Subject: Robot arm for our small assembly cells

Hello,

We build compact assembly cells for makers of connectors and small appliances, and sell them from a catalogue. We now buy in the arm, and delivery times are hurting us. Please design a four-axis SCARA robot arm on a pedestal. We need 500 a year and can pay about 7,500 euros each, without the controller.

The hand must reach 600 mm from the pedestal's axis, and come in to 210 mm straight in front. Feeders stand square to the left and right, from 350 mm outwards. The tool's seat must come down to 240 mm or less above the table, and lift by 150 mm.

It carries 5 kg. With 2 kg we want a hand speed of 4.5 m/s at full reach, 700 mm/s up and down, and 1,000°/s of tool rotation. It also presses parts home with 150 N. It should return to a point within 0.02 mm. It works two shifts a day in a clean, dry hall.

Our table has four M10 studs on a 170 mm circle, and two 8 mm locating pins 156 mm apart on the diagonal between the studs. Two people lift the arm into place, so keep it under 40 kg.

Our control cabinet stands apart and feeds 200 V servo motors. We need 15 signal wires and three 6 mm air lines brought up to the outer part of the arm for our own use.

If power fails, the load must not drop, and the arm must know where it is when power returns, because there may be a part half inserted. If the control fails at full speed with 5 kg on, the arm must be caught at the end of its swing without wrecking its drives.

Regards,
Purchasing, assembly cells

# The design

## What the cell asks of each joint

Feeders square to both sides need 90° of shoulder swing at full reach; I allow ±110°. Links of 350 and 250 mm give 600 mm. With the elbow at 150° the quill stands √(350² + 250² − 2·350·250·cos 30°) = 183 mm from the column's axis, inside the 210 mm asked. Two links of 300 mm would also reach, but 5 kg would then load the elbow with 0.45 kg m² instead of 0.31.

At 350°/s (6.1 rad/s) on both joints, the hand moves at 6.1 × 0.60 + 6.1 × 0.25 = 5.2 m/s. I estimate the inertia with 5 kg, rotors included, at 7.2 kg m² about the shoulder and 1.07 about the elbow. Those two figures size the motors and the stops.

## Choices that shape the arm

| Question | Chosen | Rejected, and why |
|---|---|---|
| Reducers for shoulder and elbow | Strain wave, 80:1 | Planetary: 3 arcmin of backlash is 0.5 mm at 600 mm |
| Elbow motor | On the elbow axis | In the column, with a belt: saves 1.2 kg at 350 mm, only 0.15 of 7.2 kg m², and adds belt stretch |
| Lift and rotation | Ball screw beside a splined quill | One shaft with both screw and spline grooves: more compact, but dearer to buy |
| Lines to the outer arm | Free conduit outside | Hollow-shaft drives: dearer, and motors on the axes leave no passage |
| Large bodies | Sand castings | Milled from solid: the inner link alone needs a 15 kg block |

The price aim decides the third and fifth rows.

## Driving four axes

- **Shoulder:** a 400 W motor gives 1.27 N m × 80 × 0.75 = 76 N m, and 228 N m at peak. 228 / 7.2 = 32 rad/s², so full speed takes 0.19 s.
- **Elbow:** a 200 W motor could give 38 N m; the amplifier holds it to the gear's 34 N m, and 74 N m at peak. 74 / 1.07 = 69 rad/s², or 0.09 s to full speed.
- **Lift:** a 200 W motor and a 20 mm lead give 0.64 × 2π / 0.020 × 0.85 = 171 N. The load and about 2.4 kg of moving parts weigh 73 N. At 770 mm/s the screw turns at 2,310 rpm.
- **Rotation:** a 100 W motor, a 10:1 gearbox and a 20:40 belt give 0.32 × 20 × 0.85 = 5.4 N m. The 9 N m peak pulls 283 N in the 15 mm belt.

Each strain wave unit's own cross-roller bearing carries its link. The shoulder and elbow swing level, so only the lift needs a brake. Absolute encoders, with a cell on a small board, keep the position while power is off.

## A screw 42 mm from the quill

The offset twists the carriage: 150 N × 42 mm = 6.3 N m. Two 12 mm rods guide it, each through two bushings with centres 30 mm apart, so each bushing takes about 105 N. The carriage is therefore 60 mm high.

The quill is an 18 mm ball spline with a 10 mm bore for the tool's air and wires. Its collar rises into an open sleeve. In a clean hall it needs no bellows.

## Catching a runaway arm

The shoulder brings ½ × 7.2 × 6.1² ≈ 135 J. A short buffer with 10 mm of travel would push with 13.5 kN on average. I use polyurethane tube springs 80 mm long, one for each direction, under the inner link. One should take the energy in about 33 mm and end at 9 kN. I estimate that this puts 19 kN on the gear's bearing, against 25 kN static, a safety of 1.3 where catalogues ask for about 2 under shock; at 13.5 kN the bearing would see about 29 kN.

The elbow brings 20 J. A moulded ring with two hollow lobes, 198 mm from the elbow axis, folds by about 15 mm at up to 1.8 kN. It is cheap and is renewed after such a hit.

## Ten lines past two joints

Three motor cables, the brake pair, an earth, the encoder trunk, the user cable and three air tubes fill 38% of a 27 mm bore. The conduit leaves high on the column's rear panel, hangs in a loop and enters the arm through a swivel gland above the elbow. It is 1,550 mm long and plugs in at both ends.

The conduit on the left and the air service plate on the right stand where the folded arm would pass. Within 300 mm of the column's axis, the controller must keep the quill between 55° left and 105° right of the front.

## Materials and processes at 500 a year

| Pieces | Material | Process |
|---|---|---|
| Column, inner link, arm base | Aluminium A356 | Sand casting, milled |
| Screw deck, top plate, carriage, top box, stop dog | Aluminium 6061 | Milled |
| Reducer seat, sleeve, neck, neck collar | Aluminium 6061 | Turned |
| Panel posts | Aluminium 6061 | Sawn bar, tapped |
| Upright | Aluminium 5052 | Laser cut |
| Rear and service panels, air plate and bracket, box lid, bearing cap | Steel DC01 | Laser cut, bent where needed |
| Motor plates; hose stay | Steel S235; S355 | Laser cut; stay bent |
| Stop block | Steel S235 | Milled |
| Wave adapters, stop bush | Steel C45 | Turned |
| Tool collar | Steel 11SMnPb30 | Turned, milled |
| Notched ring | Acetal | Turned, milled |
| Side and nose covers | ABS | Injection moulded |
| Stop ring | TPU | Injection moulded |
| Buffers; encoder board | NBR; FR4 | Cut; printed circuit |

Sand patterns suit this volume, and ask for draft and 2.5 mm of stock on most machined faces. The column's wall is 11 mm. In steel, 300 mm of that tube would weigh 10.3 kg instead of 3.5 kg, and take the arm past 40 kg.

Motors, gears, screw, spline, bearings, belts, rods and connectors are bought.

## Putting it together, and getting back in

The shoulder motor hangs under its seat and goes down into the column; gear, stop block, rear panel and link follow. The panel stands off on its service loops while it is plugged in.

The outer arm is built on a bench: elbow drive, quill, roll drive, lift unit, lift drive. The lift motor's pulley has no flange, so it drops into a slack belt. Two jack screws, reached through the deck from the front, then tension it. Covers go on before the top box, and the whole arm is screwed to the link from below.

A 5 mm gauge pin sets the zeros of shoulder, elbow and rotation; a 7 mm block sets the lift's.

The covers open the outer arm for service. The shoulder motor is the awkward one: link, gear and seat must come off first.

## Against the brief

- **Reach 600 mm, 210 mm in front:** met, 600 and 183 mm.
- **Feeders from 350 mm:** met; the closed sectors end at 300 mm.
- **Tool seat at 240 mm, 150 mm lift:** met, 215 mm and 150 mm.
- **Speeds:** geared for 5.2 m/s, 770 mm/s and 1,150°/s, against 4.5, 700 and 1,000 asked. Motor heating over two shifts with 2 kg is to be tested, and the life of gears, screw and belts worked out.
- **5 kg:** the lift needs 73 N of its 171 N, and the other joints lift nothing; duty to be tested.
- **150 N press:** met by the lift's 171 N. At full reach it puts 90 N m on the shoulder bearing, against the arm's own weight.
- **0.02 mm:** to be tested. It is 7 arcseconds at the shoulder.
- **Under 40 kg:** about 35 kg by estimate; to be weighed.
- **Table:** the pattern is met, with four 11 mm holes on a 170 mm circle and two reamed 8 mm holes 156 mm apart on the diagonal. The fit is open: m6 pins can be 0.015 mm larger than these H7 holes, which then need reaming to a sliding fit. The buyer must tell us the pins' tolerance.
- **200 V, 15 wires, three air lines:** met, by four 200 V motors, and a 15-pole socket and three 6 mm fittings on both panels.
- **Power failure:** met for the lift and the positions, by the brake and the battery-backed encoders. The load asks 73 N × 20 mm / 2π = 0.23 N m of the brake; brakes for this motor hold at least its rated 0.64 N m. For the grip, it also takes the right gripper. The gripper's valve rests with the closing line live, so the grip holds when the cell's pilot air fails; piped the other way, it would let go. Once the supply runs out too, only the gripper's own spring holds, so the manual must allow no gripper whose spring cannot hold the load alone. It must also warn that an open gripper shuts when the pilot air fails. There is no vacuum ejector: it would drain any tank in a long cut, and the brief does not ask for it.
- **Runaway:** missed as it stands; before release, the changes named here must be made, and the drives must survive runs into every stop at full speed with 5 kg, stretched and folded. The elbow gear would see about 150 N m, more than the 127 N m or so that catalogues allow this size for a moment, though under half of what makes its teeth jump. The ring needs larger, softer lobes, to be worked out for less than 127 N m; they may cost elbow swing, but 144° still brings the quill in to 208 mm. The shoulder's pads must stand farther out and push less, so that its bearing sees 12.5 kN at most. The stops do not guard the closed sectors, so a folded arm could hit the conduit or the air plate first; while the shoulder's pad gives way, the quill swings on almost to straight behind the column, where the plugs are. All three must move out of that sweep; the conduit's new path has to be laid out, and may cost all of the shoulder's 20° to spare. The model below has none of these changes: it still has the present pads and stop ring, and the conduit, air plate and plugs in the sweep.
- **7,500 euros:** not costed; parts and assembly must be priced at 500 a year before release. Separate screw and spline, sand castings and catalogue drives serve it.

Two more compromises: the tool seat does not carry an ISO 9409 pattern, and the link keeps only 1.5 mm of wall between the elbow gear's pilot and two machining seats.

design.py (build123d, millimetres) builds the pieces and their assembly, and ends with product, the parts list, where each made piece names the folder of its shop programs. Its other words: bodies: what moves as one, the first standing still; joins: how the copies of a body hold; joints: a tree, each at 0 in the pose drawn; stops: copies that meet at the end of a range; couples: gears, screws, belts and cables; cables: drawn only; order: each copy with the way it comes from, and how far; show: about six seconds of the product at work; stands: false if it is held, hung or bolted down; mounted: what a wall, door or bench holds; part_of: the larger machine; yearly: how many are made in a year; spec: the ratings, loads, sizes and flows of such a product; drives: what moves each axis; tools: tool points with their payload. Part 1 of 4:

FILE: design.py
import math
from functools import cache
from typing import NamedTuple

from build123d import *


# ---------------------------------------------------------------- Holes and outlines
UP, DOWN = (0, 0, 1), (0, 0, -1)
FORWARD, BACK = (1, 0, 0), (-1, 0, 0)
LEFT, RIGHT = (0, 1, 0), (0, -1, 0)
FOOT = (Align.CENTER, Align.CENTER, Align.MIN)
PITCH = {3: 0.5, 4: 0.7, 5: 0.8, 6: 1, 8: 1.25, 10: 1.5}
CLEAR = {3: 3.4, 4: 4.5, 5: 5.5, 6: 6.6, 8: 9, 10: 11}
HEAD_BORE = {4: 8, 5: 10, 6: 11, 8: 15, 10: 17.5}
SINK_M3, SINK_M5 = 6.8, 11.3
DRILL_POINT, JIG_POINT = 140, 118
LEAD_IN = 0.5
REAM_STOCK, PRESS, SLIP = 0.2, -0.02, 0.02  # a dowel is pressed into one piece and slips into the other


class Holes(NamedTuple):
    """Like holes: their mouths, the way they are drilled, and their sizes."""
    points: list
    way: tuple
    d: float
    depth: float
    through: bool = True
    pitch: float = 0
    bore: tuple = (0, 0)
    sink: float = 0
    ream: bool = False
    point: float = DRILL_POINT

    @property
    def drill_d(self):
        return round(self.d - self.pitch - REAM_STOCK * self.ream, 1)

    @property
    def drill_depth(self):
        return self.depth if self.through else self.depth + (0.6 if self.ream else math.ceil(3 * self.pitch) or 1)


def tapped(size, points, way, depth, through=False, pitch=0):
    return Holes(points, way, size, depth, through, pitch or PITCH[size])


def passing(size, points, way, depth, sunk=0):
    """Clearance holes, counterbored to the depth sunk."""
    return Holes(points, way, CLEAR[size], depth, bore=(HEAD_BORE[size], sunk) if sunk else (0, 0))


def reamed(d, points, way, depth, through=False):
    return Holes(points, way, d, depth, through, ream=True)


def polar(r, angle):
    return r * math.cos(math.radians(angle)), r * math.sin(math.radians(angle))


def circle_of(pcd, count, start=0, x=0):
    return [(x + u, v) for u, v in (polar(pcd / 2, start + 360 * k / count) for k in range(count))]


def pairs(*points):
    """Each point and its mirror image across the middle plane."""
    return [(x, side * y) for x, y in points for side in (1, -1)]


def grid(x, y, about=(0, 0)):
    return [(about[0] + u, about[1] + v) for u, v in pairs((x, y), (-x, y))]


def at_z(z, points):
    return [(x, y, z) for x, y in points]


def mouths(holes, sunk=0):
    """A place at each hole, with z pointing out of it."""
    way = Vector(holes.way)
    return [Plane(Vector(p) + way * sunk, z_dir=-way).location for p in holes.points]


def chamfered(profile):
    """The (r, z) corners of a turned profile; a third number is that corner's chamfer."""
    corners = []
    for k, (r, z, *size) in enumerate(profile):
        if not size:
            corners.append((r, z))
            continue
        for other in (profile[k - 1], profile[(k + 1) % len(profile)]):
            step = size[0] / math.dist((r, z), other[:2])
            corners.append((r + (other[0] - r) * step, z + (other[1] - z) * step))
    return [p for p, before in zip(corners, [corners[-1], *corners]) if math.dist(p, before) > 1e-6]


def section(profile):
    with BuildSketch(Plane.XZ) as half:
        with BuildLine():
            Polyline(chamfered(profile), close=True)
        make_face()
    return half.sketch


def cutter(profile):
    with BuildPart(mode=Mode.PRIVATE) as tool:
        revolve(section(profile), Axis.Z)
    return tool.part


def drill(*patterns):
    """Cuts hole patterns from the piece that is being built."""
    for h in patterns:
        r, (bore_d, bore_depth) = h.d / 2, h.bore
        if bore_d:
            wall = [(bore_d / 2, 0), (bore_d / 2, -bore_depth), (r, -bore_depth)]
        else:
            wall = [(h.sink / 2, 0), (r, r - h.sink / 2)] if h.sink else [(r, 0)]
        wall = [(0, 0.5), (wall[0][0], 0.5), *wall[bool(bore_d) or not h.sink:]]
        if h.through:
            wall += [(r, -h.depth - 0.5), (0, -h.depth - 0.5)]
        else:
            core = h.drill_d / 2
            wall += [(r, -h.depth), (core, -h.depth)] if h.pitch or h.ream else []
            wall += [(core, -h.drill_depth), (0, -h.drill_depth - core / slope(h.point / 2))]
        tool = cutter(wall)
        with Locations(*mouths(h)):
            add(tool, mode=Mode.SUBTRACT)


def recess(steps, x, z, way, y=0):
    """Cuts a stepped bore, (diameter, depth) from the face at z, with a lead-in on each step."""
    wall, last = [(0, 1), (steps[0][0] / 2 + LEAD_IN, 1)], 0
    for d, depth in steps:
        wall += [(d / 2 + LEAD_IN, -last), (d / 2, -last - LEAD_IN), (d / 2, -depth)]
        last = depth
    tool = cutter([*wall, (0, -last)])
    with Locations(Plane((x, y, z), z_dir=-Vector(way))):
        add(tool, mode=Mode.SUBTRACT)


def disc(d, z0, z1, at=(0, 0), mode=Mode.ADD):
    with Locations((*at, z0)):
        Cylinder(d / 2, z1 - z0, align=FOOT, mode=mode)


def block(x0, x1, y0, y1, z0, z1, mode=Mode.ADD):
    with Locations((x0, y0, z0)):
        Box(x1 - x0, y1 - y0, z1 - z0, align=(Align.MIN,) * 3, mode=mode)


def belt_outline(r0, r1, span, z=0):
    """Two circles, span apart along x, and the tangents between them."""
    lean = math.degrees(math.acos((r0 - r1) / span))
    (x0, y0), (x1, y1) = polar(r0, lean), polar(r1, lean)
    with BuildSketch(Plane.XY.offset(z), mode=Mode.PRIVATE) as outline:
        with BuildLine():
            ThreePointArc((x0, y0), (-r0, 0), (x0, -y0))
            Line((x0, -y0), (span + x1, -y1))
            ThreePointArc((span + x1, -y1), (span + r1, 0), (span + x1, y1))
            Line((span + x1, y1), (x0, y0))
        make_face()
    return outline.sketch


def slope(angle):
    return math.tan(math.radians(angle))


# ---------------------------------------------------------------- Axes and pose
INNER_ARM, OUTER_ARM, STROKE = 350, 250, 150
OVERRUN = 2  # from each end of the stroke to its buffers
SHOULDER_RANGE, ELBOW_RANGE, ROLL_RANGE = 110, 150, 360
BASE_TURN, SHOULDER_POSE, ELBOW_POSE, BOX_TURN, COLLAR_TURN = 37, -38, -150, -18, 150
PAYLOAD = 5
# Mastering: with shoulder, elbow and roll each at its zero, a gauge pin passes through two reamed holes; the lift's zero is a 7 mm gauge block between deck and carriage
ZERO_PIN = 5
SHEET = 3
CLAMP_GAP = 0.3  # bearing pairs stand so far proud, so that their caps clamp the rings
CAST_DRAFT, CAST_STOCK = 1.5, 2.5


# ---------------------------------------------------------------- Motors and strain wave gears
class Gear(NamedTuple):
    """A cup-type strain wave unit. Its mounting face is z = 0, its output face z = height."""
    flange_d: float
    flange_t: float
    body_d: float
    height: float
    pilot_d: float
    cup_d: float
    bolt_pcd: float
    bolts: int
    bolt: int
    out_pcd: float
    out_screw: int
    out_depth: float


SHOULDER_GEAR = Gear(138, 12, 113, 45, 90, 80, 125, 12, 6, 55, 10, 16)  # size 32 unit
ELBOW_GEAR = Gear(93, 10, 72, 28, 56, 50, 82, 6, 5, 32, 6, 10)  # size 20 unit
GEAR_RATIO, GEAR_PILOT, GEAR_NOSE = 80, 10, 4
WAVE_Z, WAVE_T, WAVE_BORE, WAVE_PCD = -8, 8, 18, 23.5
MOTOR_GAP = 32  # from a gear's mounting face to its motor's flange
ORING_CORD, ORING_DEPTH, ORING_ROOM = 2, 1.5, 5.6  # squeezed 25%
MOTOR_CORD, MOTOR_RING_DEPTH, MOTOR_RING_ROOM = 1.5, 1.15, 4.2  # squeezed 23%

# The standard 60 mm servo flange: pilot 50, bolt circle 70, shaft 14 x 30 with a DIN 6885 key.
MOTOR_SIDE, MOTOR_FLANGE, MOTOR_PILOT, MOTOR_PCD, MOTOR_SHAFT, SHAFT_LENGTH = 60, 7, 50, 70, 14, 30
MOTOR_400W, MOTOR_200W, BRAKE_LENGTH, ENCODER_LENGTH = 100, 72, 36, 26
ROTOR_D = 26  # low-inertia motors: 0.28 and 0.18 kg cm2
GEARBOX_LENGTH, GEARBOX_SHAFT, ROLL_MOTOR_SIDE, ROLL_MOTOR_LENGTH, GEARBOX_RATIO = 48, 35, 40, 64, 10
KEY_W, KEY_LENGTH, KEY_SEAT, KEYWAY_TO = 5, 16, 3, 9.3
KEY_Z, GEARBOX_KEY_Z = 14, 25  # from the flange to the key's middle
MOTOR_BOLTS = circle_of(MOTOR_PCD, 4, 45)
MOTOR_HOLES = passing(5, at_z(-MOTOR_FLANGE, MOTOR_BOLTS), UP, MOTOR_FLANGE)
SHAFT_END_TAP, GEARBOX_END_TAP = (tapped(5, [(0, 0, z)], DOWN, 12) for z in (SHAFT_LENGTH, GEARBOX_SHAFT))

ADAPTER_D, ADAPTER_LENGTH, ADAPTER_SPIGOT, ADAPTER_BORE = 30, 19, 8, 25
ADAPTER_TOP = ADAPTER_LENGTH + ADAPTER_SPIGOT
ADAPTER_Z = WAVE_Z - ADAPTER_LENGTH
ADAPTER_PROFILE = [
    (MOTOR_SHAFT / 2, 0, LEAD_IN), (ADAPTER_D / 2, 0, LEAD_IN), (ADAPTER_D / 2, ADAPTER_LENGTH, LEAD_IN),
    (WAVE_BORE / 2 - 0.01, ADAPTER_LENGTH), (WAVE_BORE / 2 - 0.01, ADAPTER_TOP, LEAD_IN), (CLEAR[5] / 2, ADAPTER_TOP),
    (CLEAR[5] / 2, ADAPTER_BORE), (MOTOR_SHAFT / 2, ADAPTER_BORE)]
ADAPTER_TAPS = tapped(3, at_z(ADAPTER_LENGTH, circle_of(WAVE_PCD, 4, 45)), DOWN, 8)
ADAPTER_KEYWAY, ADAPTER_KEYWAY_END = ADAPTER_LENGTH - 1.5, 8.8  # blind, and milled with a round end
WAVE_HOLES = passing(3, at_z(WAVE_Z + WAVE_T, circle_of(WAVE_PCD, 4, 45)), DOWN, WAVE_T)


def make_wave_adapter():
    with BuildPart() as adapter:
        revolve(section(ADAPTER_PROFILE), Axis.Z)
        with BuildSketch():
            SlotCenterPoint((ADAPTER_KEYWAY_END / 2, 0), (ADAPTER_KEYWAY_END, 0), KEY_W)
        extrude(amount=ADAPTER_KEYWAY, mode=Mode.SUBTRACT)
        drill(ADAPTER_TAPS)
    return adapter.part


def key_seat(z, floor=MOTOR_SHAFT / 2 - KEY_SEAT):
    return Plane((floor, 0, z), x_dir=UP, z_dir=FORWARD).location


def shaft_key(width=KEY_W, length=KEY_LENGTH):
    with BuildPart(mode=Mode.PRIVATE) as key:
        with BuildSketch():
            SlotOverall(length, width)
        extrude(amount=width)
    return key.part


def flange_points(g, between):
    return at_z(g.flange_t, circle_of(g.bolt_pcd, g.bolts, between * 180 / g.bolts))


def flange_holes(g):
    """Plain and tapped holes take turns round the flange. The shoulder is held by the plain ones, the elbow by the tapped ones."""
    return passing(g.bolt, flange_points(g, g is ELBOW_GEAR), DOWN, g.flange_t)


def flange_taps(g):
    return tapped(g.bolt, flange_points(g, g is SHOULDER_GEAR), DOWN, g.flange_t, through=True)


def output_points(g):
    """The shoulder's unit is ordered with a ninth tapped hole in the middle."""
    return circle_of(g.out_pcd, 8) + [(0, 0)] * (g is SHOULDER_GEAR)


def output_taps(g):
    return tapped(g.out_screw, at_z(g.height, output_points(g)), DOWN, g.out_depth, through=True)


def gear_housing(g):
    """Circular spline and the outer ring of the cross-roller bearing."""
    r, top = g.cup_d / 2 + 0.1, g.height - GEAR_NOSE
    race = top - 5
    with BuildPart() as housing:
        revolve(section([
            (r, -GEAR_PILOT), (g.pilot_d / 2 - 0.01, -GEAR_PILOT, LEAD_IN), (g.pilot_d / 2 - 0.01, 0), (g.flange_d / 2, 0, LEAD_IN),
            (g.flange_d / 2, g.flange_t, LEAD_IN), (g.body_d / 2, g.flange_t), (g.body_d / 2, top, 1), (r, top),
            (r, race + 4), (r + 4, race), (r, race - 4), (r, race - 6), (r + 2, race - 6), (r + 2, 3), (r, 3)]), Axis.Z)
        drill(flange_holes(g), flange_taps(g))
    return housing.part


def gear_output(g):
    """Flexspline cup on the inner ring of the cross-roller bearing."""
    r, floor, race = g.cup_d / 2, g.height - g.out_depth - 2, g.height - GEAR_NOSE - 5
    with BuildPart() as output:
        revolve(section([
            (r - 1, WAVE_Z), (r, WAVE_Z), (r, race - 3.9), (r + 3.9, race), (r, race + 3.9), (r - 0.01, g.height - GEAR_NOSE),
            (r - 0.01, g.height, LEAD_IN), (0, g.height), (0, floor), (r - 1, floor, 1)]), Axis.Z)
        drill(output_taps(g))
    return output.part


def wave_generator(g):
    r, top = g.cup_d / 2 - 1.05, WAVE_Z + WAVE_T
    with BuildPart() as wave:
        revolve(section([
            (WAVE_BORE / 2, WAVE_Z, LEAD_IN), (r, WAVE_Z, LEAD_IN), (r, top, LEAD_IN), (r - 2, top), (r - 2, top - 1.5),
            (r - 6, top - 1.5), (r - 6, top), (WAVE_BORE / 2, top)]), Axis.Z)
        drill(WAVE_HOLES)
    return wave.part


def flanged_case(length):
    """A 60 mm case behind its flange at z = 0, relieved at the corners for the screws."""
    with BuildPart(mode=Mode.PRIVATE) as case:
        with BuildSketch():
            RectangleRounded(MOTOR_SIDE, MOTOR_SIDE, 4)
        extrude(amount=-length)
        with BuildSketch(Plane.XY.offset(-MOTOR_FLANGE)):
            with Locations(*grid(MOTOR_SIDE / 2, MOTOR_SIDE / 2)):
                RectangleRounded(21, 21, 5)
        extrude(amount=-length, mode=Mode.SUBTRACT)
        revolve(section([(0, 0), (MOTOR_PILOT / 2 - 0.01, 0), (MOTOR_PILOT / 2 - 0.01, 3, LEAD_IN), (0, 3)]), Axis.Z)
        drill(MOTOR_HOLES)
        disc(MOTOR_SHAFT + 0.1, -length, 3, mode=Mode.SUBTRACT)
    return case.part


def servo_case(length):
    with BuildPart() as case:
        add(flanged_case(length))
        disc(ROTOR_D + 1, 12 - length, -14, mode=Mode.SUBTRACT)
        block(-9, 9, MOTOR_SIDE / 2, MOTOR_SIDE / 2 + 9, 4 - length, 22 - length)  # power plug
    return case.part


def servo_rotor(length, tail):
    with BuildPart() as rotor:
        revolve(section([
            (0, SHAFT_LENGTH), (MOTOR_SHAFT / 2 - 0.005, SHAFT_LENGTH, LEAD_IN), (MOTOR_SHAFT / 2 - 0.005, -14.1), (ROTOR_D / 2, -14.1), (ROTOR_D / 2, 12.1 - length),
            (MOTOR_SHAFT / 2, 12.1 - length), (MOTOR_SHAFT / 2, -length), (4, -length), (4, -length - tail), (0, -length - tail)]), Axis.Z)
        add(key_seat(KEY_Z) * shaft_key(), mode=Mode.SUBTRACT)
        drill(SHAFT_END_TAP)
    return rotor.part


def tail_unit(d, length, bore_depth):
    """An encoder or brake on a motor's tail, with its plug."""
    with BuildPart() as unit:
        revolve(section([(0, 0), (d / 2, 0), (d / 2, -length, 2), (0, -length)]), Axis.Z)
        block(-8, 8, d / 2 - 3, d / 2 + 8, -19, -5)
        disc(8.4, -bore_depth, 0, mode=Mode.SUBTRACT)
    return unit.part


def gearbox_case():
    with BuildPart() as case:
        add(flanged_case(GEARBOX_LENGTH))
        disc(44, 6 - GEARBOX_LENGTH, -14, mode=Mode.SUBTRACT)
    return case.part


def gearbox_output():
    """Planet carrier and output shaft."""
    r, back = MOTOR_SHAFT / 2 - 0.005, 6.1 - GEARBOX_LENGTH
    with BuildPart() as output:
        revolve(section([(0, GEARBOX_SHAFT), (r, GEARBOX_SHAFT, LEAD_IN), (r, -14.1), (21.5, -14.1), (21.5, back), (4.2, back), (4.2, back + 14), (0, back + 14)]), Axis.Z)
        add(key_seat(GEARBOX_KEY_Z) * shaft_key(), mode=Mode.SUBTRACT)
        drill(GEARBOX_END_TAP)
    return output.part


def roll_motor_case():
    with BuildPart() as case:
        with BuildSketch():
            RectangleRounded(ROLL_MOTOR_SIDE, ROLL_MOTOR_SIDE, 6)
        extrude(amount=-ROLL_MOTOR_LENGTH)
        block(-8, 8, ROLL_MOTOR_SIDE / 2, ROLL_MOTOR_SIDE / 2 + 9, 4 - ROLL_MOTOR_LENGTH, 20 - ROLL_MOTOR_LENGTH)
        disc(8.1, -ROLL_MOTOR_LENGTH, 0, mode=Mode.SUBTRACT)
        disc(21, 10 - ROLL_MOTOR_LENGTH, -10, mode=Mode.SUBTRACT)
    return case.part


def roll_motor_rotor():
    with BuildPart() as rotor:
        disc(8, -ROLL_MOTOR_LENGTH - 12, 19)
        disc(20, 10.1 - ROLL_MOTOR_LENGTH, -10.1)
    return rotor.part


# ---------------------------------------------------------------- Column; x points to the robot's front
COLUMN_D, COLUMN_H = 138, 358
COLUMN_BORE, COLUMN_THROAT = 116, 94
FOOT_D, FOOT_T, FOOT_CONE, FOOT_PCD, FOOT_SPOT, FOOT_BLEND = 190, 19, 35, 170, 28, 6
FOOT_DOWEL, FOOT_DOWEL_PCD = 8, 156  # two H7 holes for the table's ISO 8734 pins locate the robot, and the column on its fixture
HOUSING_X, HOUSING_W, HOUSING_TOP, HOUSING_BOTTOM, HOUSING_ROOT = -95, 118, 350, 215, 196
WINDOW_W, WINDOW_Z = 88, (230, 334)
SEAT_PILOT, SEAT_BOLT_PCD = 100, 122
COLUMN_RECESS = [(SEAT_PILOT, 7)]
REAR_NOTCH_W, REAR_NOTCH_X, REAR_NOTCH_R = 32, -73, 5  # the housing overhangs this bolt seat, which is milled from behind
EARTH_AT, EARTH_SEAT = (48, 281), (14, 7.5)  # beside the window, under the panel
STOP_R, STOP_DOWEL, STOP_DOWEL_DEPTH = 82, 10, 14
STOP_BOLTS, STOP_DOWEL_AT = pairs(polar(-STOP_R, 8.5)), [(-STOP_R, 0)]
SEAT_TURN, SEAT_DOWEL, SEAT_DOWEL_DEPTH = 7.5, 4, 8  # the seat's screws and the gear's stand to either side of the zero pin
SEAT_DOWEL_AT = [(-56, 0)]
PANEL_W, PANEL_Z = 114, (218, 346)
PANEL_BOLTS = pairs((236, 51), (326, 51))
SEAT_BOLT_POINTS = circle_of(SEAT_BOLT_PCD, 12, -SEAT_TURN)
FOOT_HOLES = passing(10, at_z(0, circle_of(FOOT_PCD, 4)), UP, FOOT_CONE - 4)
FOOT_SPOTS = Holes(at_z(FOOT_CONE + 2, [polar(FOOT_PCD / 2, a) for a in (-90, 0, 90)]), DOWN, FOOT_SPOT, FOOT_CONE + 2 - FOOT_T)
FOOT_DOWEL_HOLES = reamed(FOOT_DOWEL, at_z(0, circle_of(FOOT_DOWEL_PCD, 2, 45)), UP, 14)
COLUMN_SEAT_TAPS = tapped(6, at_z(COLUMN_H, SEAT_BOLT_POINTS), DOWN, 13)
COLUMN_SEAT_DOWEL = reamed(SEAT_DOWEL + PRESS, at_z(COLUMN_H, SEAT_DOWEL_AT), DOWN, SEAT_DOWEL_DEPTH)
COLUMN_STOP_TAPS = tapped(8, at_z(HOUSING_TOP, STOP_BOLTS), DOWN, HOUSING_TOP - WINDOW_Z[1], through=True)
COLUMN_STOP_DOWEL = reamed(STOP_DOWEL + SLIP, at_z(HOUSING_TOP, STOP_DOWEL_AT), DOWN, HOUSING_TOP - WINDOW_Z[1], through=True)
COLUMN_OPTION_TAPS = tapped(5, at_z(HOUSING_TOP, pairs((-84, 50))), DOWN, 10)
COLUMN_PANEL_TAPS = tapped(4, [(HOUSING_X, y, z) for z, y in PANEL_BOLTS], FORWARD, 12)
COLUMN_EARTH_SPOT = Holes([(HOUSING_X, -EARTH_AT[0], EARTH_AT[1])], FORWARD, *EARTH_SEAT)
COLUMN_EARTH_TAP = tapped(4, [(HOUSING_X + EARTH_SEAT[1], -EARTH_AT[0], EARTH_AT[1])], FORWARD, 9)
COLUMN_VENT = Holes([(COLUMN_D / 2, 0, 246)], BACK, 9, 12)


def column_outside():
    """The column as it leaves the sand, which parts across x: stock and draft on its ends."""
    r, rear, low, high = COLUMN_D / 2, HOUSING_X - CAST_STOCK, -CAST_STOCK, COLUMN_H + CAST_STOCK
    corner = math.degrees(math.atan2(HOUSING_W / 2, HOUSING_X))
    touch = polar(r, corner - math.degrees(math.acos(r / math.hypot(HOUSING_X, HOUSING_W / 2))))
    rear_y = HOUSING_W / 2 - CAST_STOCK * (touch[1] - HOUSING_W / 2) / (touch[0] - HOUSING_X)
    rise = FOOT_D / 2 * slope(CAST_DRAFT)
    with BuildPart(mode=Mode.PRIVATE) as housing:
        with BuildSketch():
            Polygon((rear, -rear_y), (touch[0], -touch[1]), touch, (rear, rear_y), align=None)
        extrude(amount=high)
        with BuildSketch(Plane.XZ):
            Polygon((rear, HOUSING_BOTTOM), (0, HOUSING_ROOT), (0, HOUSING_TOP + 1.5 + rise), (rear, HOUSING_TOP + 1.5), align=None)
        extrude(amount=r, both=True, mode=Mode.INTERSECT)
    with BuildPart(mode=Mode.PRIVATE) as outside:
        with BuildSketch(Plane.XZ) as half:
            Polygon((0, low - rise), (FOOT_D / 2, low - rise), (FOOT_D / 2, FOOT_T), (r, FOOT_CONE), (r, high + rise), (0, high + rise), align=None)
            fillet(half.vertices().filter_by(lambda v: FOOT_T - 0.1 < v.Y < FOOT_CONE + 0.1), FOOT_BLEND)
        revolve(axis=Axis.Z)
        add(housing.part)
        with BuildSketch(Plane.XZ):
            edge = 1 - rear
            Polygon((-edge, low + 1), (0, low + 1 - rise), (edge, low + 1), (edge, high - 1.5), (0, high - 1.5 + rise), (-edge, high - 1.5), align=None)
        extrude(amount=FOOT_D, both=True, mode=Mode.INTERSECT)
    return outside.part


def column_core(past):
    """The room inside, running out by past at the foot, the top and the rear window."""
    with BuildPart(mode=Mode.PRIVATE) as core:
        revolve(section([
            (0, -past), (COLUMN_BORE / 2, -past), (COLUMN_BORE / 2, COLUMN_H - 56), (COLUMN_THROAT / 2, COLUMN_H - 22),
            (COLUMN_THROAT / 2, COLUMN_H + past), (0, COLUMN_H + past)]), Axis.Z)
        with BuildSketch(Plane.YZ.offset(-20)):
            with Locations((0, sum(WINDOW_Z) / 2)):
                RectangleRounded(WINDOW_W, WINDOW_Z[1] - WINDOW_Z[0], 8)
        extrude(amount=HOUSING_X + 20 - past)
    return core.part


def make_column():
    with BuildPart() as column:
        add(column_outside())
        add(column_core(20), mode=Mode.SUBTRACT)
        block(-FOOT_D, FOOT_D, -FOOT_D, FOOT_D, 0, COLUMN_H, Mode.INTERSECT)
        block(-FOOT_D, HOUSING_X, -FOOT_D, FOOT_D, HOUSING_ROOT, COLUMN_H, Mode.SUBTRACT)
        with BuildSketch(Plane.XY.offset(HOUSING_TOP)):
            Circle(FOOT_D)
            Circle(COLUMN_D / 2, mode=Mode.SUBTRACT)
        extrude(amount=COLUMN_H - HOUSING_TOP, mode=Mode.SUBTRACT)
        recess(COLUMN_RECESS, 0, COLUMN_H, DOWN)
        for x, y, z in FOOT_SPOTS.points:
            disc(FOOT_SPOT, FOOT_T, z, (x, y), Mode.SUBTRACT)
        with BuildSketch(Plane.YZ.offset(REAR_NOTCH_X)):
            with Locations((0, FOOT_T + 12)):
                RectangleRounded(REAR_NOTCH_W, 24, REAR_NOTCH_R)
        extrude(amount=-FOOT_SPOT, mode=Mode.SUBTRACT)
        drill(FOOT_HOLES, FOOT_DOWEL_HOLES, COLUMN_SEAT_TAPS, COLUMN_SEAT_DOWEL, COLUMN_STOP_TAPS, COLUMN_STOP_DOWEL, COLUMN_OPTION_TAPS, COLUMN_PANEL_TAPS, COLUMN_VENT)
        with Locations(*mouths(COLUMN_EARTH_SPOT, COLUMN_EARTH_SPOT.depth)):
            Cylinder(COLUMN_EARTH_SPOT.d / 2, COLUMN_EARTH_SPOT.depth, align=FOOT, mode=Mode.SUBTRACT)
        drill(COLUMN_EARTH_TAP)
    return column.part


SEAT_H = 26
SEAT_SPIGOT = MOTOR_GAP - SEAT_H
SEAT_PROFILE = [
    (MOTOR_PILOT / 2, MOTOR_RING_DEPTH - SEAT_SPIGOT, 0.3), ((MOTOR_PILOT + MOTOR_RING_ROOM) / 2, MOTOR_RING_DEPTH - SEAT_SPIGOT), ((MOTOR_PILOT + MOTOR_RING_ROOM) / 2, -SEAT_SPIGOT),
    (SEAT_PILOT / 2 - 0.04, -SEAT_SPIGOT, LEAD_IN), (SEAT_PILOT / 2 - 0.04, 0), (COLUMN_D / 2, 0, LEAD_IN),
    (COLUMN_D / 2, SEAT_H, LEAD_IN), ((SHOULDER_GEAR.pilot_d + ORING_ROOM) / 2, SEAT_H), ((SHOULDER_GEAR.pilot_d + ORING_ROOM) / 2, SEAT_H - ORING_DEPTH),
    (SHOULDER_GEAR.pilot_d / 2, SEAT_H - ORING_DEPTH, 0.3), (SHOULDER_GEAR.pilot_d / 2, SEAT_H - GEAR_PILOT - 1), (MOTOR_PILOT / 2, SEAT_H - GEAR_PILOT - 1, LEAD_IN)]
SEAT_BOLTS = passing(6, at_z(SEAT_H, SEAT_BOLT_POINTS), DOWN, SEAT_H, sunk=7)
SEAT_GEAR_TAPS = tapped(6, at_z(SEAT_H, circle_of(SHOULDER_GEAR.bolt_pcd, SHOULDER_GEAR.bolts, SEAT_TURN)), DOWN, 15)
SEAT_MOTOR_TAPS = tapped(5, at_z(-SEAT_SPIGOT, MOTOR_BOLTS), UP, 11)
SEAT_DOWEL_HOLE = reamed(SEAT_DOWEL + SLIP, at_z(0, SEAT_DOWEL_AT), UP, SEAT_DOWEL_DEPTH + 1)
SEAT_ZERO_Z = 14
SEAT_ZERO_HOLE = reamed(ZERO_PIN, [(COLUMN_D / 2, 0, SEAT_ZERO_Z)], BACK, 8)._replace(point=JIG_POINT)


def make_reducer_seat():
    with BuildPart() as seat:
        revolve(section(SEAT_PROFILE), Axis.Z)
        drill(SEAT_BOLTS, SEAT_GEAR_TAPS, SEAT_MOTOR_TAPS, SEAT_DOWEL_HOLE, SEAT_ZERO_HOLE)
    return seat.part


# The block's ends are parallel, so that a pad meets them squarely late in its stroke, when it presses hardest.
STOP_INNER_R, STOP_W = COLUMN_D / 2 + 1.5, 44
STOP_H = 36  # it reaches up behind the whole of a pad
STOP_BLOCK_BOLTS = passing(8, at_z(STOP_H, STOP_BOLTS), DOWN, STOP_H, sunk=10)
STOP_BLOCK_DOWEL = reamed(STOP_DOWEL + PRESS, at_z(0, STOP_DOWEL_AT), UP, STOP_DOWEL_DEPTH)


def stop_block_outline():
    with BuildSketch(mode=Mode.PRIVATE) as outline:
        Rectangle(-HOUSING_X, STOP_W, align=(Align.MAX, Align.CENTER))
        Circle(STOP_INNER_R, mode=Mode.SUBTRACT)
        fillet(outline.vertices(), 1)
    return outline.sketch


def make_stop_block():
    with BuildPart() as stop:
        extrude(stop_block_outline(), STOP_H)
        drill(STOP_BLOCK_BOLTS, STOP_BLOCK_DOWEL)
    return stop.part


def tube(outer, inner, length):
    with BuildPart(mode=Mode.PRIVATE) as piece:
        with BuildSketch():
            Circle(outer / 2)
            Circle(inner / 2, mode=Mode.SUBTRACT)
        extrude(amount=length)
    return piece.part


# ---------------------------------------------------------------- Rear panel; seen from behind, x to the right, y up from the floor
class Socket(NamedTuple):
    """A round socket with a square flange: its place, the panel's hole, and its own sizes."""
    at: tuple
    hole: float
    flange: float
    flange_t: float
    pitch: float
    barrel_d: float
    high: float
    back_d: float
    back: float


# Neither cable's plug fits the other's socket.
POWER_SOCKET = Socket((24, 310), 29, 38, 2.5, 29.4, 31.8, 21, 28.6, 13)  # MS3102, shell 20, screw coupling
ENCODER_SOCKET = Socket((24, 254), 22.5, 28.6, 1.6, 23, 22.2, 13, 19, 8)  # MIL-DTL-26482, shell 14, bayonet coupling
SOCKETS = (POWER_SOCKET, ENCODER_SOCKET)
PANEL_ELBOW, ELBOW_THREAD = (-19, 308), 32
PANEL_DSUB, PANEL_AIR = (-20, 240), [(x, 260) for x in (-35, -19, -3)]  # a hood on the D-sub clears the conduit's elbow
BULKHEAD, BULKHEAD_HOLE = 8, 8.3  # M8 x 1 air fittings, each with a nut behind the sheet
# D-sub 15 (IEC 60807-3, shell A), mounted from the front; each D is its wide side to the sharp corners, and its height.
DSUB_CUTOUT, DSUB_BACK, DSUB_FRONT, DSUB_SCREWS = (30.5, 13), (28.3, 10.7), (25.5, 8), 33.3
DSUB_BOLTS = [(side * DSUB_SCREWS / 2, 0) for side in (1, -1)]
PANEL_HOLES = passing(4, at_z(SHEET, [(y, z) for z, y in PANEL_BOLTS]), DOWN, SHEET)
PANEL_SOCKET_TAPS = tapped(3, at_z(SHEET, [p for s in SOCKETS for p in grid(s.pitch / 2, s.pitch / 2, s.at)]), DOWN, SHEET, True)
PANEL_DSUB_TAPS = tapped(3, at_z(SHEET, [(PANEL_DSUB[0] + x, PANEL_DSUB[1]) for x, _ in DSUB_BOLTS]), DOWN, SHEET, True)
PANEL_AIR_HOLES = Holes(at_z(SHEET, PANEL_AIR), DOWN, BULKHEAD_HOLE, SHEET)
PANEL_EARTH_TAP = tapped(4, [(-10, 277, SHEET)], DOWN, SHEET, True)
# The earth block stands on the panel's inside, between the round sockets
EARTH_BLOCK_AT, EARTH_BLOCK, EARTH_BLOCK_FOOT, EARTH_BLOCK_SCREWS = (22, 280), (22, 13, 17), (38, 3), 30
EARTH_BLOCK_WAYS = [(x, y) for y in (3, -3) for x in (-7.5, -2.5, 2.5, 7.5)]
EARTH_BLOCK_HOLES = passing(3, [(side * EARTH_BLOCK_SCREWS / 2, 0, EARTH_BLOCK_FOOT[1]) for side in (1, -1)], DOWN, EARTH_BLOCK_FOOT[1])
PANEL_BLOCK_TAPS = tapped(3, [(EARTH_BLOCK_AT[0] + x, EARTH_BLOCK_AT[1], SHEET) for x, _, _ in EARTH_BLOCK_HOLES.points], DOWN, SHEET, True)


def d_shape(width, height):
    with BuildSketch(mode=Mode.PRIVATE) as shape:
        Trapezoid(width, height, 80)
        fillet(shape.vertices(), 2.1)
    return shape.sketch


def rear_panel_blank():
    with BuildSketch(mode=Mode.PRIVATE) as blank:
        with Locations((0, sum(PANEL_Z) / 2)):
            RectangleRounded(PANEL_W, PANEL_Z[1] - PANEL_Z[0], 3)
        with Locations(PANEL_ELBOW):
            Circle(ELBOW_THREAD / 2 + 0.25, mode=Mode.SUBTRACT)
        for socket in SOCKETS:
            with Locations(socket.at):
                Circle(socket.hole / 2, mode=Mode.SUBTRACT)
        with Locations(PANEL_DSUB):
            add(d_shape(*DSUB_CUTOUT), mode=Mode.SUBTRACT)
    return blank.sketch


def make_rear_panel():
    with BuildPart() as panel:
        extrude(rear_panel_blank(), SHEET)
        drill(PANEL_HOLES, PANEL_SOCKET_TAPS, PANEL_DSUB_TAPS, PANEL_AIR_HOLES, PANEL_EARTH_TAP, PANEL_BLOCK_TAPS)
    return panel.part


# ---------------------------------------------------------------- Air service plate; seen from the column's right side, x to the front, y up
AIR_Y, BRACKET_Z, BRACKET_FOOT, BRACKET_LEG = -74, (226, 336), 29, 36
BRACKET_X = HOUSING_X - SHEET
AIR_OUTLINE = [(-166, 132), (-112, 132), (-112, 288), (-166, 288)]
FILTER_AT, VALVE_AT = (-150, 272), (-140, 152)
AIR_UNIT_TAPS = {"filter": [(0, 8), (0, -8)], "valve": [(14, 0), (-14, 0)]}
AIR_UNITS = [("filter", FILTER_AT), ("valve", VALVE_AT)]
AIR_BOLTS = [(-126, 236), (-126, 281)]
AIR_PLATE_HOLES = passing(4, at_z(SHEET, AIR_BOLTS), DOWN, SHEET)
AIR_UNIT_HOLES = passing(3, [(x + u, y + v, 0) for kind, (x, y) in AIR_UNITS for u, v in AIR_UNIT_TAPS[kind]], UP, SHEET)
BRACKET_HOLES = passing(4, [(-SHEET, y - AIR_Y, z) for z, y in PANEL_BOLTS if y < 0], FORWARD, SHEET)
BRACKET_LEG_HOLES = passing(4, [(x - BRACKET_X, SHEET, z) for x, z in AIR_BOLTS], RIGHT, SHEET)


def air_plate_blank():
    with BuildSketch(mode=Mode.PRIVATE) as blank:
        Polygon(*AIR_OUTLINE, align=None)
        fillet(blank.vertices(), 4)
    return blank.sketch


def make_air_plate():
    with BuildPart() as plate:
        extrude(air_plate_blank(), SHEET)
        drill(AIR_PLATE_HOLES, AIR_UNIT_HOLES)
    return plate.part


def make_air_bracket():
    with BuildPart() as bracket:
        with BuildSketch(Plane.XY.offset(BRACKET_Z[0])) as angle:
            Polygon((0, 0), (0, BRACKET_FOOT), (-SHEET, BRACKET_FOOT), (-SHEET, SHEET), (-BRACKET_LEG, SHEET), (-BRACKET_LEG, 0), align=None)
            fillet(angle.vertices().sort_by_distance((-SHEET, SHEET))[0], SHEET)
            fillet(angle.vertices().sort_by_distance((0, 0))[0], 2 * SHEET)
        extrude(amount=BRACKET_Z[1] - BRACKET_Z[0])
        drill(BRACKET_HOLES, BRACKET_LEG_HOLES)
    return bracket.part


def air_unit_taps(kind):
    return tapped(3, at_z(0, AIR_UNIT_TAPS[kind]), UP, 8)


def air_filter():
    with BuildPart() as unit:
        block(-10, 10, -13, 13, 0, 12)
        with Locations(Plane((0, 0, 16), z_dir=LEFT)):
            add(cutter([(0, -22), (8, -22), (9, -13), (14, -13, 2), (14, 14, 2), (9, 14), (8, 42, 2), (0, 42)]))
        drill(air_unit_taps("filter"))
    return unit.part


def air_valve():
    with BuildPart() as unit:
        with BuildSketch():
            RectangleRounded(42, 25, 1.5)
        extrude(amount=44)
        disc(11, 41, 44, (-4, 0), Mode.SUBTRACT)
        disc(6, 41, 44, (-4, 0))
        for at in ((-15, -7), (7, 7)):
            disc(6, 40, 44, at, Mode.SUBTRACT)
        with Locations((0, 0, 24)):
            Cylinder(5, 58, rotation=(0, 90, 0))
        drill(air_unit_taps("valve"))
    return unit.part


# ---------------------------------------------------------------- Inner link; z = 0 is its underside
SHOULDER_Z = COLUMN_H + SEAT_H
LINK_Z, LINK_H, LINK_R, LINK_EDGE, LINK_DRAFT = SHOULDER_Z + 4, 70, (77.5, 58.5), 4, 1.1
CAP_D, CAP_H, CAP_BLEND = (104, 95), 4, 4
POINTER_ANGLE, CAP_POINTER, SKIRT_POINTER = -70, (46, 59, 22), (77, 86.5, 14)  # the radii of each one's root and tip, and its width
SKIRT_POINTER_H = 3
LINK_WALL, LINK_ROOF, LINK_RIB_X, LINK_RIB_T, LINK_BOSS_R = 6, 7, 138, 24, (80, 56)  # the rib carries the stop dog
SHOULDER_OUT = SHOULDER_Z + SHOULDER_GEAR.height - LINK_Z
ELBOW_OUT = LINK_H + 11 - ELBOW_GEAR.height
LINK_SHOULDER_RECESS = [(142, 16), (117, SHOULDER_OUT - 3), (SHOULDER_GEAR.cup_d, SHOULDER_OUT)]
ELBOW_WEB, ELBOW_POCKET, ELBOW_SPOT = 12, 82, 48
# For machining, the casting lies on its cap and on a pad as high, and is screwed down at both ends with the screws' heads sunk under the cuts
TOOLING_PAD_D, TOOLING_R, TOOLING_SEAT_D, TOOLING_SUNK = 90, 32.5, 12, 6
ELBOW_LAND = (115, 2)  # machined with the gear's seat, it leaves 3 under the turning flange
LINK_ELBOW_RECESS = [(75, LINK_H - ELBOW_LAND[1] - ELBOW_OUT - 3), (ELBOW_GEAR.cup_d, LINK_H - ELBOW_LAND[1] - ELBOW_OUT)]
ELBOW_ZERO_R, ELBOW_ZERO_DEPTH = 50.5, 12
# The shoulder's stop: a dog under the link carries two tube springs on guide pins, which meet the block half a degree past the range.
# A pad takes 135 J (arm, 5 kg and motor at full speed) in 33 mm, or 25 degrees, at 9 kN, and swells to 32 in the link's hollow.
# That is an equivalent load of 19 kN on the gear's bearing, whose static rating is 25 kN
STOP_PAD, STOP_PAD_EDGE, STOP_PAD_R, STOP_PIN, STOP_PIN_DEPTH = (25, 80), 1.5, 85, (10, 55), 15
STOP_PAD_ANGLE = 180 - SHOULDER_RANGE - 0.5 - math.degrees(math.asin(STOP_W / 2 / (STOP_PAD_R - STOP_PAD[0] / 2 + STOP_PAD_EDGE)))
DOG_T, DOG_SEAT, DOG_FRONT = STOP_PAD[0] + 2, (70, 105), LINK_RIB_X + LINK_RIB_T / 2  # each pad's seat reaches from one radius to the other
DOG_BOLTS, DOG_DOWELS = pairs((LINK_RIB_X, 11.5)), pairs((LINK_RIB_X, 25))
LINK_SHOULDER_BOLTS = passing(10, at_z(LINK_H + CAP_H, output_points(SHOULDER_GEAR)), DOWN, LINK_H + CAP_H - SHOULDER_OUT, sunk=12)
LINK_ELBOW_BOLTS = passing(6, at_z(ELBOW_OUT - ELBOW_WEB, circle_of(ELBOW_GEAR.out_pcd, 8, x=INNER_ARM)), UP, ELBOW_WEB)
LINK_STOP_TAPS = tapped(8, at_z(0, DOG_BOLTS), UP, 19)
LINK_STOP_DOWELS = reamed(STOP_DOWEL + SLIP, at_z(0, DOG_DOWELS), UP, STOP_DOWEL_DEPTH + 1)
LINK_ZERO_HOLE = reamed(ZERO_PIN, [(INNER_ARM + ELBOW_ZERO_R, 0, LINK_H - ELBOW_LAND[1])], DOWN, ELBOW_ZERO_DEPTH + 2, through=True)
LINK_ZERO_WAY = Holes([(INNER_ARM + ELBOW_ZERO_R, 0, 0)], UP, 8, LINK_H - ELBOW_LAND[1] - ELBOW_ZERO_DEPTH - 2, through=False)
LINK_TOOLING_HOLES = passing(6, at_z(LINK_H + CAP_H, pairs((INNER_ARM, TOOLING_R))), DOWN, LINK_H + CAP_H - ELBOW_OUT + ELBOW_WEB + 2)
LINK_TOOLING_SEATS = [Holes(LINK_TOOLING_HOLES.points, DOWN, TOOLING_SEAT_D, LINK_H + CAP_H - ELBOW_OUT + 2, through=False, point=JIG_POINT),
                      Holes(at_z(SHOULDER_OUT - 6, output_points(SHOULDER_GEAR)[2:7:4]), UP, TOOLING_SEAT_D, 6 + TOOLING_SUNK, through=False, point=JIG_POINT)]
LINK_PLUG_HOLE = Holes([(203, 0, LINK_H)], DOWN, 10, LINK_ROOF)


def link_pockets(z):
    """The two hollows between the bosses, at the height z."""
    draft = (z + CAST_STOCK) * slope(CAST_DRAFT + 0.5)
    inset = LINK_WALL + draft
    with BuildSketch(Plane.XY.offset(z), mode=Mode.PRIVATE) as pockets:
        add(belt_outline(LINK_R[0] - inset, LINK_R[1] - inset, INNER_ARM))
        for x, r in zip((0, INNER_ARM), LINK_BOSS_R):
            with Locations((x, 0)):
                Circle(r + draft, mode=Mode.SUBTRACT)
        with Locations((LINK_RIB_X, 0)):
            Rectangle(LINK_RIB_T + 2 * draft, 4 * LINK_R[0], mode=Mode.SUBTRACT)
        fillet(pockets.vertices(), 11 - draft)
    return pockets.sketch.faces().sort_by(Axis.X)


def pointer(root, tip, width, z):
    with BuildSketch(Plane.XY.offset(z).rotated((0, 0, POINTER_ANGLE)), mode=Mode.PRIVATE) as shape:
        Polygon((root, -width / 2), (tip, 0), (root, width / 2), align=None)
        fillet(shape.vertices().sort_by(Axis.X)[-1], 1.5)
    return shape.sketch


def link_outside():
    with BuildPart(mode=Mode.PRIVATE) as outside:
        extrude(belt_outline(*LINK_R, INNER_ARM, -CAST_STOCK), LINK_H + CAST_STOCK, taper=LINK_DRAFT)
        fillet(outside.edges().group_by(Axis.Z)[-1], LINK_EDGE)
        with BuildSketch(Plane.XZ) as cap:
            foot, rim = (CAP_D[0] / 2, LINK_H), (CAP_D[1] / 2, LINK_H + CAP_H)
            Polygon((0, LINK_H - 1), (foot[0] + CAP_BLEND, LINK_H - 1), (foot[0] + CAP_BLEND, LINK_H), foot, rim, (0, rim[1]), align=None)
            fillet([cap.vertices().sort_by_distance(corner)[0] for corner in (foot, rim)], CAP_BLEND)
        revolve(axis=Axis.Z)
        with Locations((INNER_ARM, 0, LINK_H)):
            Cone(TOOLING_PAD_D / 2 + 2 * CAP_H, TOOLING_PAD_D / 2, CAP_H, align=FOOT)
        extrude(pointer(*CAP_POINTER, LINK_H), CAP_H - 1, taper=20)
        extrude(pointer(*SKIRT_POINTER, -CAST_STOCK), CAST_STOCK + SKIRT_POINTER_H, taper=5)
    return outside.part


def link_casting():
    low, web = -CAST_STOCK, ELBOW_OUT - ELBOW_WEB - 2
    with BuildPart(mode=Mode.PRIVATE) as casting:
        add(link_outside())
        for mouth in link_pockets(low):
            with BuildPart(mode=Mode.SUBTRACT) as pocket:
                extrude(mouth, LINK_H - LINK_ROOF - low, dir=UP, taper=CAST_DRAFT + 0.5)
                fillet(pocket.edges().group_by(Axis.Z)[-1], 4)
        for x, d, depth in ((0, LINK_SHOULDER_RECESS[1][0] - 5, SHOULDER_OUT - 6), (INNER_ARM, ELBOW_POCKET, web)):
            with BuildPart(mode=Mode.SUBTRACT) as pocket:
                with Locations((x, 0, low)):
                    Cone(d / 2, d / 2 - 2, depth - low, align=FOOT)
                fillet(pocket.edges().group_by(Axis.Z)[-1], 4)
    return casting.part


def make_inner_link():
    with BuildPart() as link:
        add(link_casting())
        split(bisect_by=Plane.XY)
        recess(LINK_SHOULDER_RECESS, 0, 0, UP)
        disc(ELBOW_LAND[0], LINK_H - ELBOW_LAND[1], LINK_H + CAP_H, (INNER_ARM, 0), Mode.SUBTRACT)
        recess(LINK_ELBOW_RECESS, INNER_ARM, LINK_H - ELBOW_LAND[1], DOWN)
        disc(ELBOW_SPOT, 0, ELBOW_OUT - ELBOW_WEB, (INNER_ARM, 0), Mode.SUBTRACT)
        drill(LINK_SHOULDER_BOLTS, LINK_ELBOW_BOLTS, LINK_STOP_TAPS, LINK_STOP_DOWELS, LINK_ZERO_WAY, LINK_ZERO_HOLE, LINK_TOOLING_HOLES, *LINK_TOOLING_SEATS, LINK_PLUG_HOLE)
    return link.part


def by_pad(r, back):
    """The point at the radius r on the left pad's face, moved back along the pad."""
    return tuple(Vector(r, -back).rotate(Axis.Z, STOP_PAD_ANGLE))[:2]


DOG_BOLT_HOLES = passing(8, at_z(-DOG_T, DOG_BOLTS), UP, DOG_T, sunk=8.5)
DOG_DOWEL_HOLES = reamed(STOP_DOWEL + PRESS, at_z(0, DOG_DOWELS), DOWN, STOP_DOWEL_DEPTH)
DOG_PIN_HOLES = [reamed(STOP_PIN[0] + PRESS, [(*at, -DOG_T / 2)], (*along, 0), STOP_PIN_DEPTH)._replace(point=JIG_POINT)
                 for at, along in zip(pairs(by_pad(STOP_PAD_R, STOP_PAD[1])), pairs(by_pad(0, 1)))]
DOG_ZERO_HOLE = reamed(ZERO_PIN, [(DOG_FRONT, 0, COLUMN_H + SEAT_ZERO_Z - LINK_Z)], BACK, DOG_FRONT - by_pad(DOG_SEAT[0], STOP_PAD[1])[0], through=True)


def stop_dog_outline():
    inner, outer = (by_pad(r, STOP_PAD[1]) for r in DOG_SEAT)
    half = [inner, outer, (DOG_FRONT, outer[1])]
    with BuildSketch(mode=Mode.PRIVATE) as outline:
        Polygon(*[(x, -y) for x, y in half], *half[::-1], align=None)
        fillet(outline.vertices(), 2)
    return outline.sketch


def make_stop_dog():
    with BuildPart() as dog:
        extrude(stop_dog_outline(), DOG_T, dir=DOWN)
        drill(DOG_BOLT_HOLES, DOG_DOWEL_HOLES, *DOG_PIN_HOLES, DOG_ZERO_HOLE)
    return dog.part

def stop_pad():
    """Its bore grips the guide pin."""
    (d, length), bore = STOP_PAD, STOP_PIN[0] - 0.4
    return plain([(bore / 2, 0, 1), (d / 2, 0), (d / 2, length, STOP_PAD_EDGE), (bore / 2, length)])


# ---------------------------------------------------------------- Outer arm; origin on the elbow axis at the base's underside, x toward the quill
ARM_Z = LINK_Z + ELBOW_OUT + ELBOW_GEAR.height
COVER_R, COVER_EDGE, LIP_EDGE = 57.5, 4.5, 2.7
COVER_WALL, MOULD_DRAFT, LIP_Y = 3, 0.6, 41.5
COVER_LEAN = [(0, 180), (0.6, 224), (2.2, 266), (5.7, 300), (11.5, 329), (13, 335)]  # how far the sides stand in, and at what height
COVER_REAR_TOP, COVER_NOSE_TOP, COVER_SLOPE_X, SEAM_X, SEAM_GAP = 287.5, 329.5, (128, 183), 232, 0.6
GROOVE_Z, GROOVE_W, GROOVE_DEPTH = 108, 5, 1.3
COVER_WINDOW_X, COVER_WINDOW_W, GLAND_ROOM, NECK_ROOM = 111, 49, 57, 40
PANEL_TOP, FRAME_TOP = 284, 326
COVER_REAR_SCREW, COVER_TOP_SCREW, NOSE_TOP_SCREW = (1, 40), (220, 29), (244, 29)
LIP_SCREWS, NOSE_LIP_SCREW = [(x, 48.5) for x in (60, 140, 222)], (292, 24)

BELT_PITCH, BELT_BACK, PULLEY_TEETH, ROLL_PULLEY_TEETH = 5, 1.6, 20, 40  # HTD 5M
LIFT_BELT_LENGTH, LIFT_BELT_W, ROLL_BELT_LENGTH, ROLL_BELT_W, SCREW_X = 235, 9, 510, 15, 208


def pitch_r(teeth):
    return teeth * BELT_PITCH / math.tau


def tip_r(teeth):
    return round(pitch_r(teeth) - 0.57, 2)


def belt_span(length, small, large):
    free = length - (small + large) * BELT_PITCH / 2
    return round((free + math.sqrt(free ** 2 - 8 * (pitch_r(large) - pitch_r(small)) ** 2)) / 4, 1)


LIFT_MOTOR_X = SCREW_X - belt_span(LIFT_BELT_LENGTH, PULLEY_TEETH, PULLEY_TEETH)
ROLL_MOTOR_X = OUTER_ARM - belt_span(ROLL_BELT_LENGTH, PULLEY_TEETH, ROLL_PULLEY_TEETH)

BASE_R, BASE_T, BASE_BOSS_D, BASE_PLINTH = 53, 12, 95, 24
RAIL_X, RAIL_Y, RAIL_W, RAIL_TOP = (44, 234), 41, 11, 63
ROLL_SEAT, RAIL_STEP_X = 45, 106  # the roll drive stands lower than the lift drive, so that its belt runs well under the ball screw
NOSE_BOSS_D, NOSE_BOSS_H = 80, 14
# Flats on the boss and on the sleeve's flange face the link's flanks, and leave the elbow 6 degrees for its stop
NOSE_FLAT, NOSE_FLAT_ANGLE, NOSE_FLAT_Z = 30, 111, -9.5
SPLINE_PAD_D, SPLINE_PAD, SLEEVE_PCD = 73, 4, 68
SLEEVE_BOLT_POINTS = pairs(polar(SLEEVE_PCD / 2, 45), polar(SLEEVE_PCD / 2, 160))
SPLINE_RING_D, SPLINE_FLANGE_D, SPLINE_FLANGE_T, SPLINE_PCD, SPLINE_NUT_D, SPLINE_NUT_PCD = 56, 72, 6, 64, 38, 29
MOTOR_PLATE, MOTOR_PLATE_BOLT_X, MOTOR_PLATE_SLOT = (64, 94, 5), 20, 7
DECK_BOLTS, DECK_DOWELS, POSTS = pairs((194, RAIL_Y), (207, RAIL_Y)), pairs((219, RAIL_Y)), pairs((-37.5, 18))
BASE_ELBOW_RECESS = [(ELBOW_GEAR.pilot_d, GEAR_PILOT + 1), (MOTOR_PILOT, MOTOR_GAP + 1)]
BASE_SPLINE_RECESS = [(SPLINE_RING_D, NOSE_BOSS_H + SPLINE_PAD + 1)]
BASE_GEAR_BOLTS = passing(5, at_z(MOTOR_GAP, circle_of(ELBOW_GEAR.bolt_pcd, ELBOW_GEAR.bolts)), DOWN, MOTOR_GAP)
BASE_MOTOR_TAPS = tapped(5, at_z(MOTOR_GAP, MOTOR_BOLTS), DOWN, 11)
# The elbow's stop: a polyurethane ring (54 Shore D) on a bush under the sole has a hollow lobe for each flank of the link, which it meets 0.4 degrees past the range.
# A lobe folds at a nearly even 1.8 kN, and takes 20 J (arm, 5 kg and motor at full speed) in 15 mm, or 4.7 degrees.
# The gear then carries 150 N m, under half of what makes its teeth jump, and the quill 0.55 kN. The ring is renewed after such a hit
ELBOW_STOP_X, STOP_BUSH_D, STOP_FOOT, STOP_SPIGOT, STOP_BOSS, STOP_WASHER = 198, 14, (22, 10), 6, (22, 26), (20, 8.4, 2)
STOP_RING_H, STOP_HUB_D, STOP_LOBE, STOP_LOBES, STOP_SADDLE_W = 22, 21, (28, 16), pairs(polar(17, 114)), 16
BASE_STOP_RECESS = [(STOP_BUSH_D, STOP_SPIGOT + 0.5)]
BASE_STOP_TAP = tapped(8, [(ELBOW_STOP_X, 0, STOP_SPIGOT + 0.5)], UP, STOP_BOSS[1] - STOP_SPIGOT - 0.5, through=True)
BASE_ZERO_HOLE = reamed(ZERO_PIN, [(ELBOW_ZERO_R, 0, 0)], UP, 7)
FLOOR_POCKET = (24, 6)  # under the gearbox's end screw: its diameter, and the floor that is left
BASE_EARTH_TAP = tapped(4, [(0, 40, MOTOR_GAP)], DOWN, 9)
BASE_POST_TAPS = tapped(5, at_z(MOTOR_GAP, POSTS), DOWN, 10)
BASE_RAIL_TAPS = tapped(5, [*at_z(RAIL_TOP, DECK_BOLTS + grid(MOTOR_PLATE_BOLT_X, RAIL_Y, (LIFT_MOTOR_X, 0))), *at_z(ROLL_SEAT, grid(MOTOR_PLATE_BOLT_X, RAIL_Y, (ROLL_MOTOR_X, 0)))], DOWN, 13)
BASE_DOWELS = reamed(SEAT_DOWEL + PRESS, at_z(RAIL_TOP, DECK_DOWELS), DOWN, SEAT_DOWEL_DEPTH)
BASE_SPLINE_TAPS = tapped(4, at_z(SPLINE_PAD, circle_of(SPLINE_PCD, 6, x=OUTER_ARM)), DOWN, 7.5)
BASE_SLEEVE_TAPS = tapped(4, [(OUTER_ARM + x, y, -NOSE_BOSS_H) for x, y in SLEEVE_BOLT_POINTS], UP, 8)
BASE_LIP_TAPS = tapped(3, at_z(0, pairs(*LIP_SCREWS, NOSE_LIP_SCREW)), UP, 6.5)


def arm_base_casting():
    """It parts at the stock under its sole."""
    low = -CAST_STOCK
    with BuildPart(mode=Mode.PRIVATE) as casting:
        extrude(belt_outline(BASE_R, BASE_R, OUTER_ARM, low), BASE_T - low, taper=CAST_DRAFT)
        with BuildSketch(Plane.XY.offset(BASE_T)):
            with Locations(*pairs((sum(RAIL_X) / 2, RAIL_Y))):
                RectangleRounded(RAIL_X[1] - RAIL_X[0], RAIL_W + 2, 5)
        extrude(amount=RAIL_TOP + CAST_STOCK - BASE_T, taper=CAST_DRAFT - 0.3)
        with BuildSketch(Plane.XZ) as step:
            corner, above = (RAIL_STEP_X - CAST_STOCK, ROLL_SEAT + CAST_STOCK), RAIL_TOP + 2 * CAST_STOCK
            Polygon((0, corner[1]), corner, (corner[0] + 1, above), (0, above), align=None)
            fillet(step.vertices().sort_by_distance(corner)[0], 3)
        extrude(amount=BASE_R, both=True, mode=Mode.SUBTRACT)
        with Locations((ELBOW_STOP_X, 0, BASE_T)):
            Cone(STOP_BOSS[0] / 2 + 0.5, STOP_BOSS[0] / 2, STOP_BOSS[1] - BASE_T, align=FOOT)
        with Locations((0, 0, BASE_T)):
            Cone(BASE_BOSS_D / 2 + 0.6, BASE_BOSS_D / 2, MOTOR_GAP + CAST_STOCK - BASE_T, align=FOOT)
        with BuildSketch(Plane.XY.offset(BASE_T)):
            with Locations(*pairs((RAIL_X[0] / 2 + 12, RAIL_Y - 4))):
                Rectangle(RAIL_X[0] - 8, RAIL_W + 1)
        extrude(amount=BASE_PLINTH - BASE_T, taper=CAST_DRAFT)
        deck = casting.faces().filter_by(lambda f: abs(f.center().Z - BASE_T) < 0.01).sort_by(SortBy.AREA)[-1]
        fillet([edge for wire in deck.inner_wires() for edge in wire.edges()], 3)
        with Locations((OUTER_ARM, 0, low)):
            Cone(NOSE_BOSS_D / 2 + 2.5, NOSE_BOSS_D / 2 + 2, NOSE_BOSS_H, rotation=(180, 0, 0), align=FOOT)
        fillet(casting.faces().filter_by(lambda f: abs(f.center().Z - low) < 0.01)[0].inner_wires()[0].edges(), 3)
    return casting.part


def nose_flats(x, z0, z1):
    """Cuts both flats, about the quill's axis at x."""
    with Locations(*(Pos(x, 0, z0) * Rot(0, 0, side * NOSE_FLAT_ANGLE) * Pos(NOSE_FLAT, 0) for side in (1, -1))):
        Box(NOSE_BOSS_D / 4, NOSE_BOSS_D, z1 - z0, align=(Align.MIN, Align.CENTER, Align.MIN), mode=Mode.SUBTRACT)


def make_arm_base():
    with BuildPart() as base:
        add(arm_base_casting())
        with BuildSketch():
            Rectangle(4 * OUTER_ARM, 4 * BASE_R)
            with Locations((OUTER_ARM, 0)):
                Circle(NOSE_BOSS_D / 2, mode=Mode.SUBTRACT)
        extrude(amount=-2 * NOSE_BOSS_H, mode=Mode.SUBTRACT)
        block(-OUTER_ARM, 2 * OUTER_ARM, -2 * BASE_R, 2 * BASE_R, -NOSE_BOSS_H, RAIL_TOP, Mode.INTERSECT)
        nose_flats(OUTER_ARM, -NOSE_BOSS_H, NOSE_FLAT_Z)
        disc(BASE_BOSS_D + 3, MOTOR_GAP, RAIL_TOP, mode=Mode.SUBTRACT)
        block(0, RAIL_STEP_X, -BASE_R, BASE_R, ROLL_SEAT, RAIL_TOP, Mode.SUBTRACT)
        disc(FLOOR_POCKET[0], FLOOR_POCKET[1], RAIL_TOP, (ROLL_MOTOR_X, 0), Mode.SUBTRACT)
        disc(SPLINE_PAD_D, SPLINE_PAD, RAIL_TOP, (OUTER_ARM, 0), Mode.SUBTRACT)
        recess(BASE_ELBOW_RECESS, 0, 0, UP)
        disc(ELBOW_GEAR.pilot_d + ORING_ROOM, 0, ORING_DEPTH, mode=Mode.SUBTRACT)
        disc(MOTOR_PILOT + MOTOR_RING_ROOM, MOTOR_GAP - MOTOR_RING_DEPTH, MOTOR_GAP, mode=Mode.SUBTRACT)
        recess(BASE_SPLINE_RECESS, OUTER_ARM, SPLINE_PAD, DOWN)
        recess(BASE_STOP_RECESS, ELBOW_STOP_X, 0, UP)
        drill(BASE_GEAR_BOLTS, BASE_MOTOR_TAPS, BASE_STOP_TAP, BASE_ZERO_HOLE, BASE_EARTH_TAP, BASE_POST_TAPS, BASE_RAIL_TAPS, BASE_DOWELS, BASE_SPLINE_TAPS, BASE_SLEEVE_TAPS, BASE_LIP_TAPS)
    return base.part


STOP_BUSH_END = -STOP_FOOT[1] - STOP_RING_H
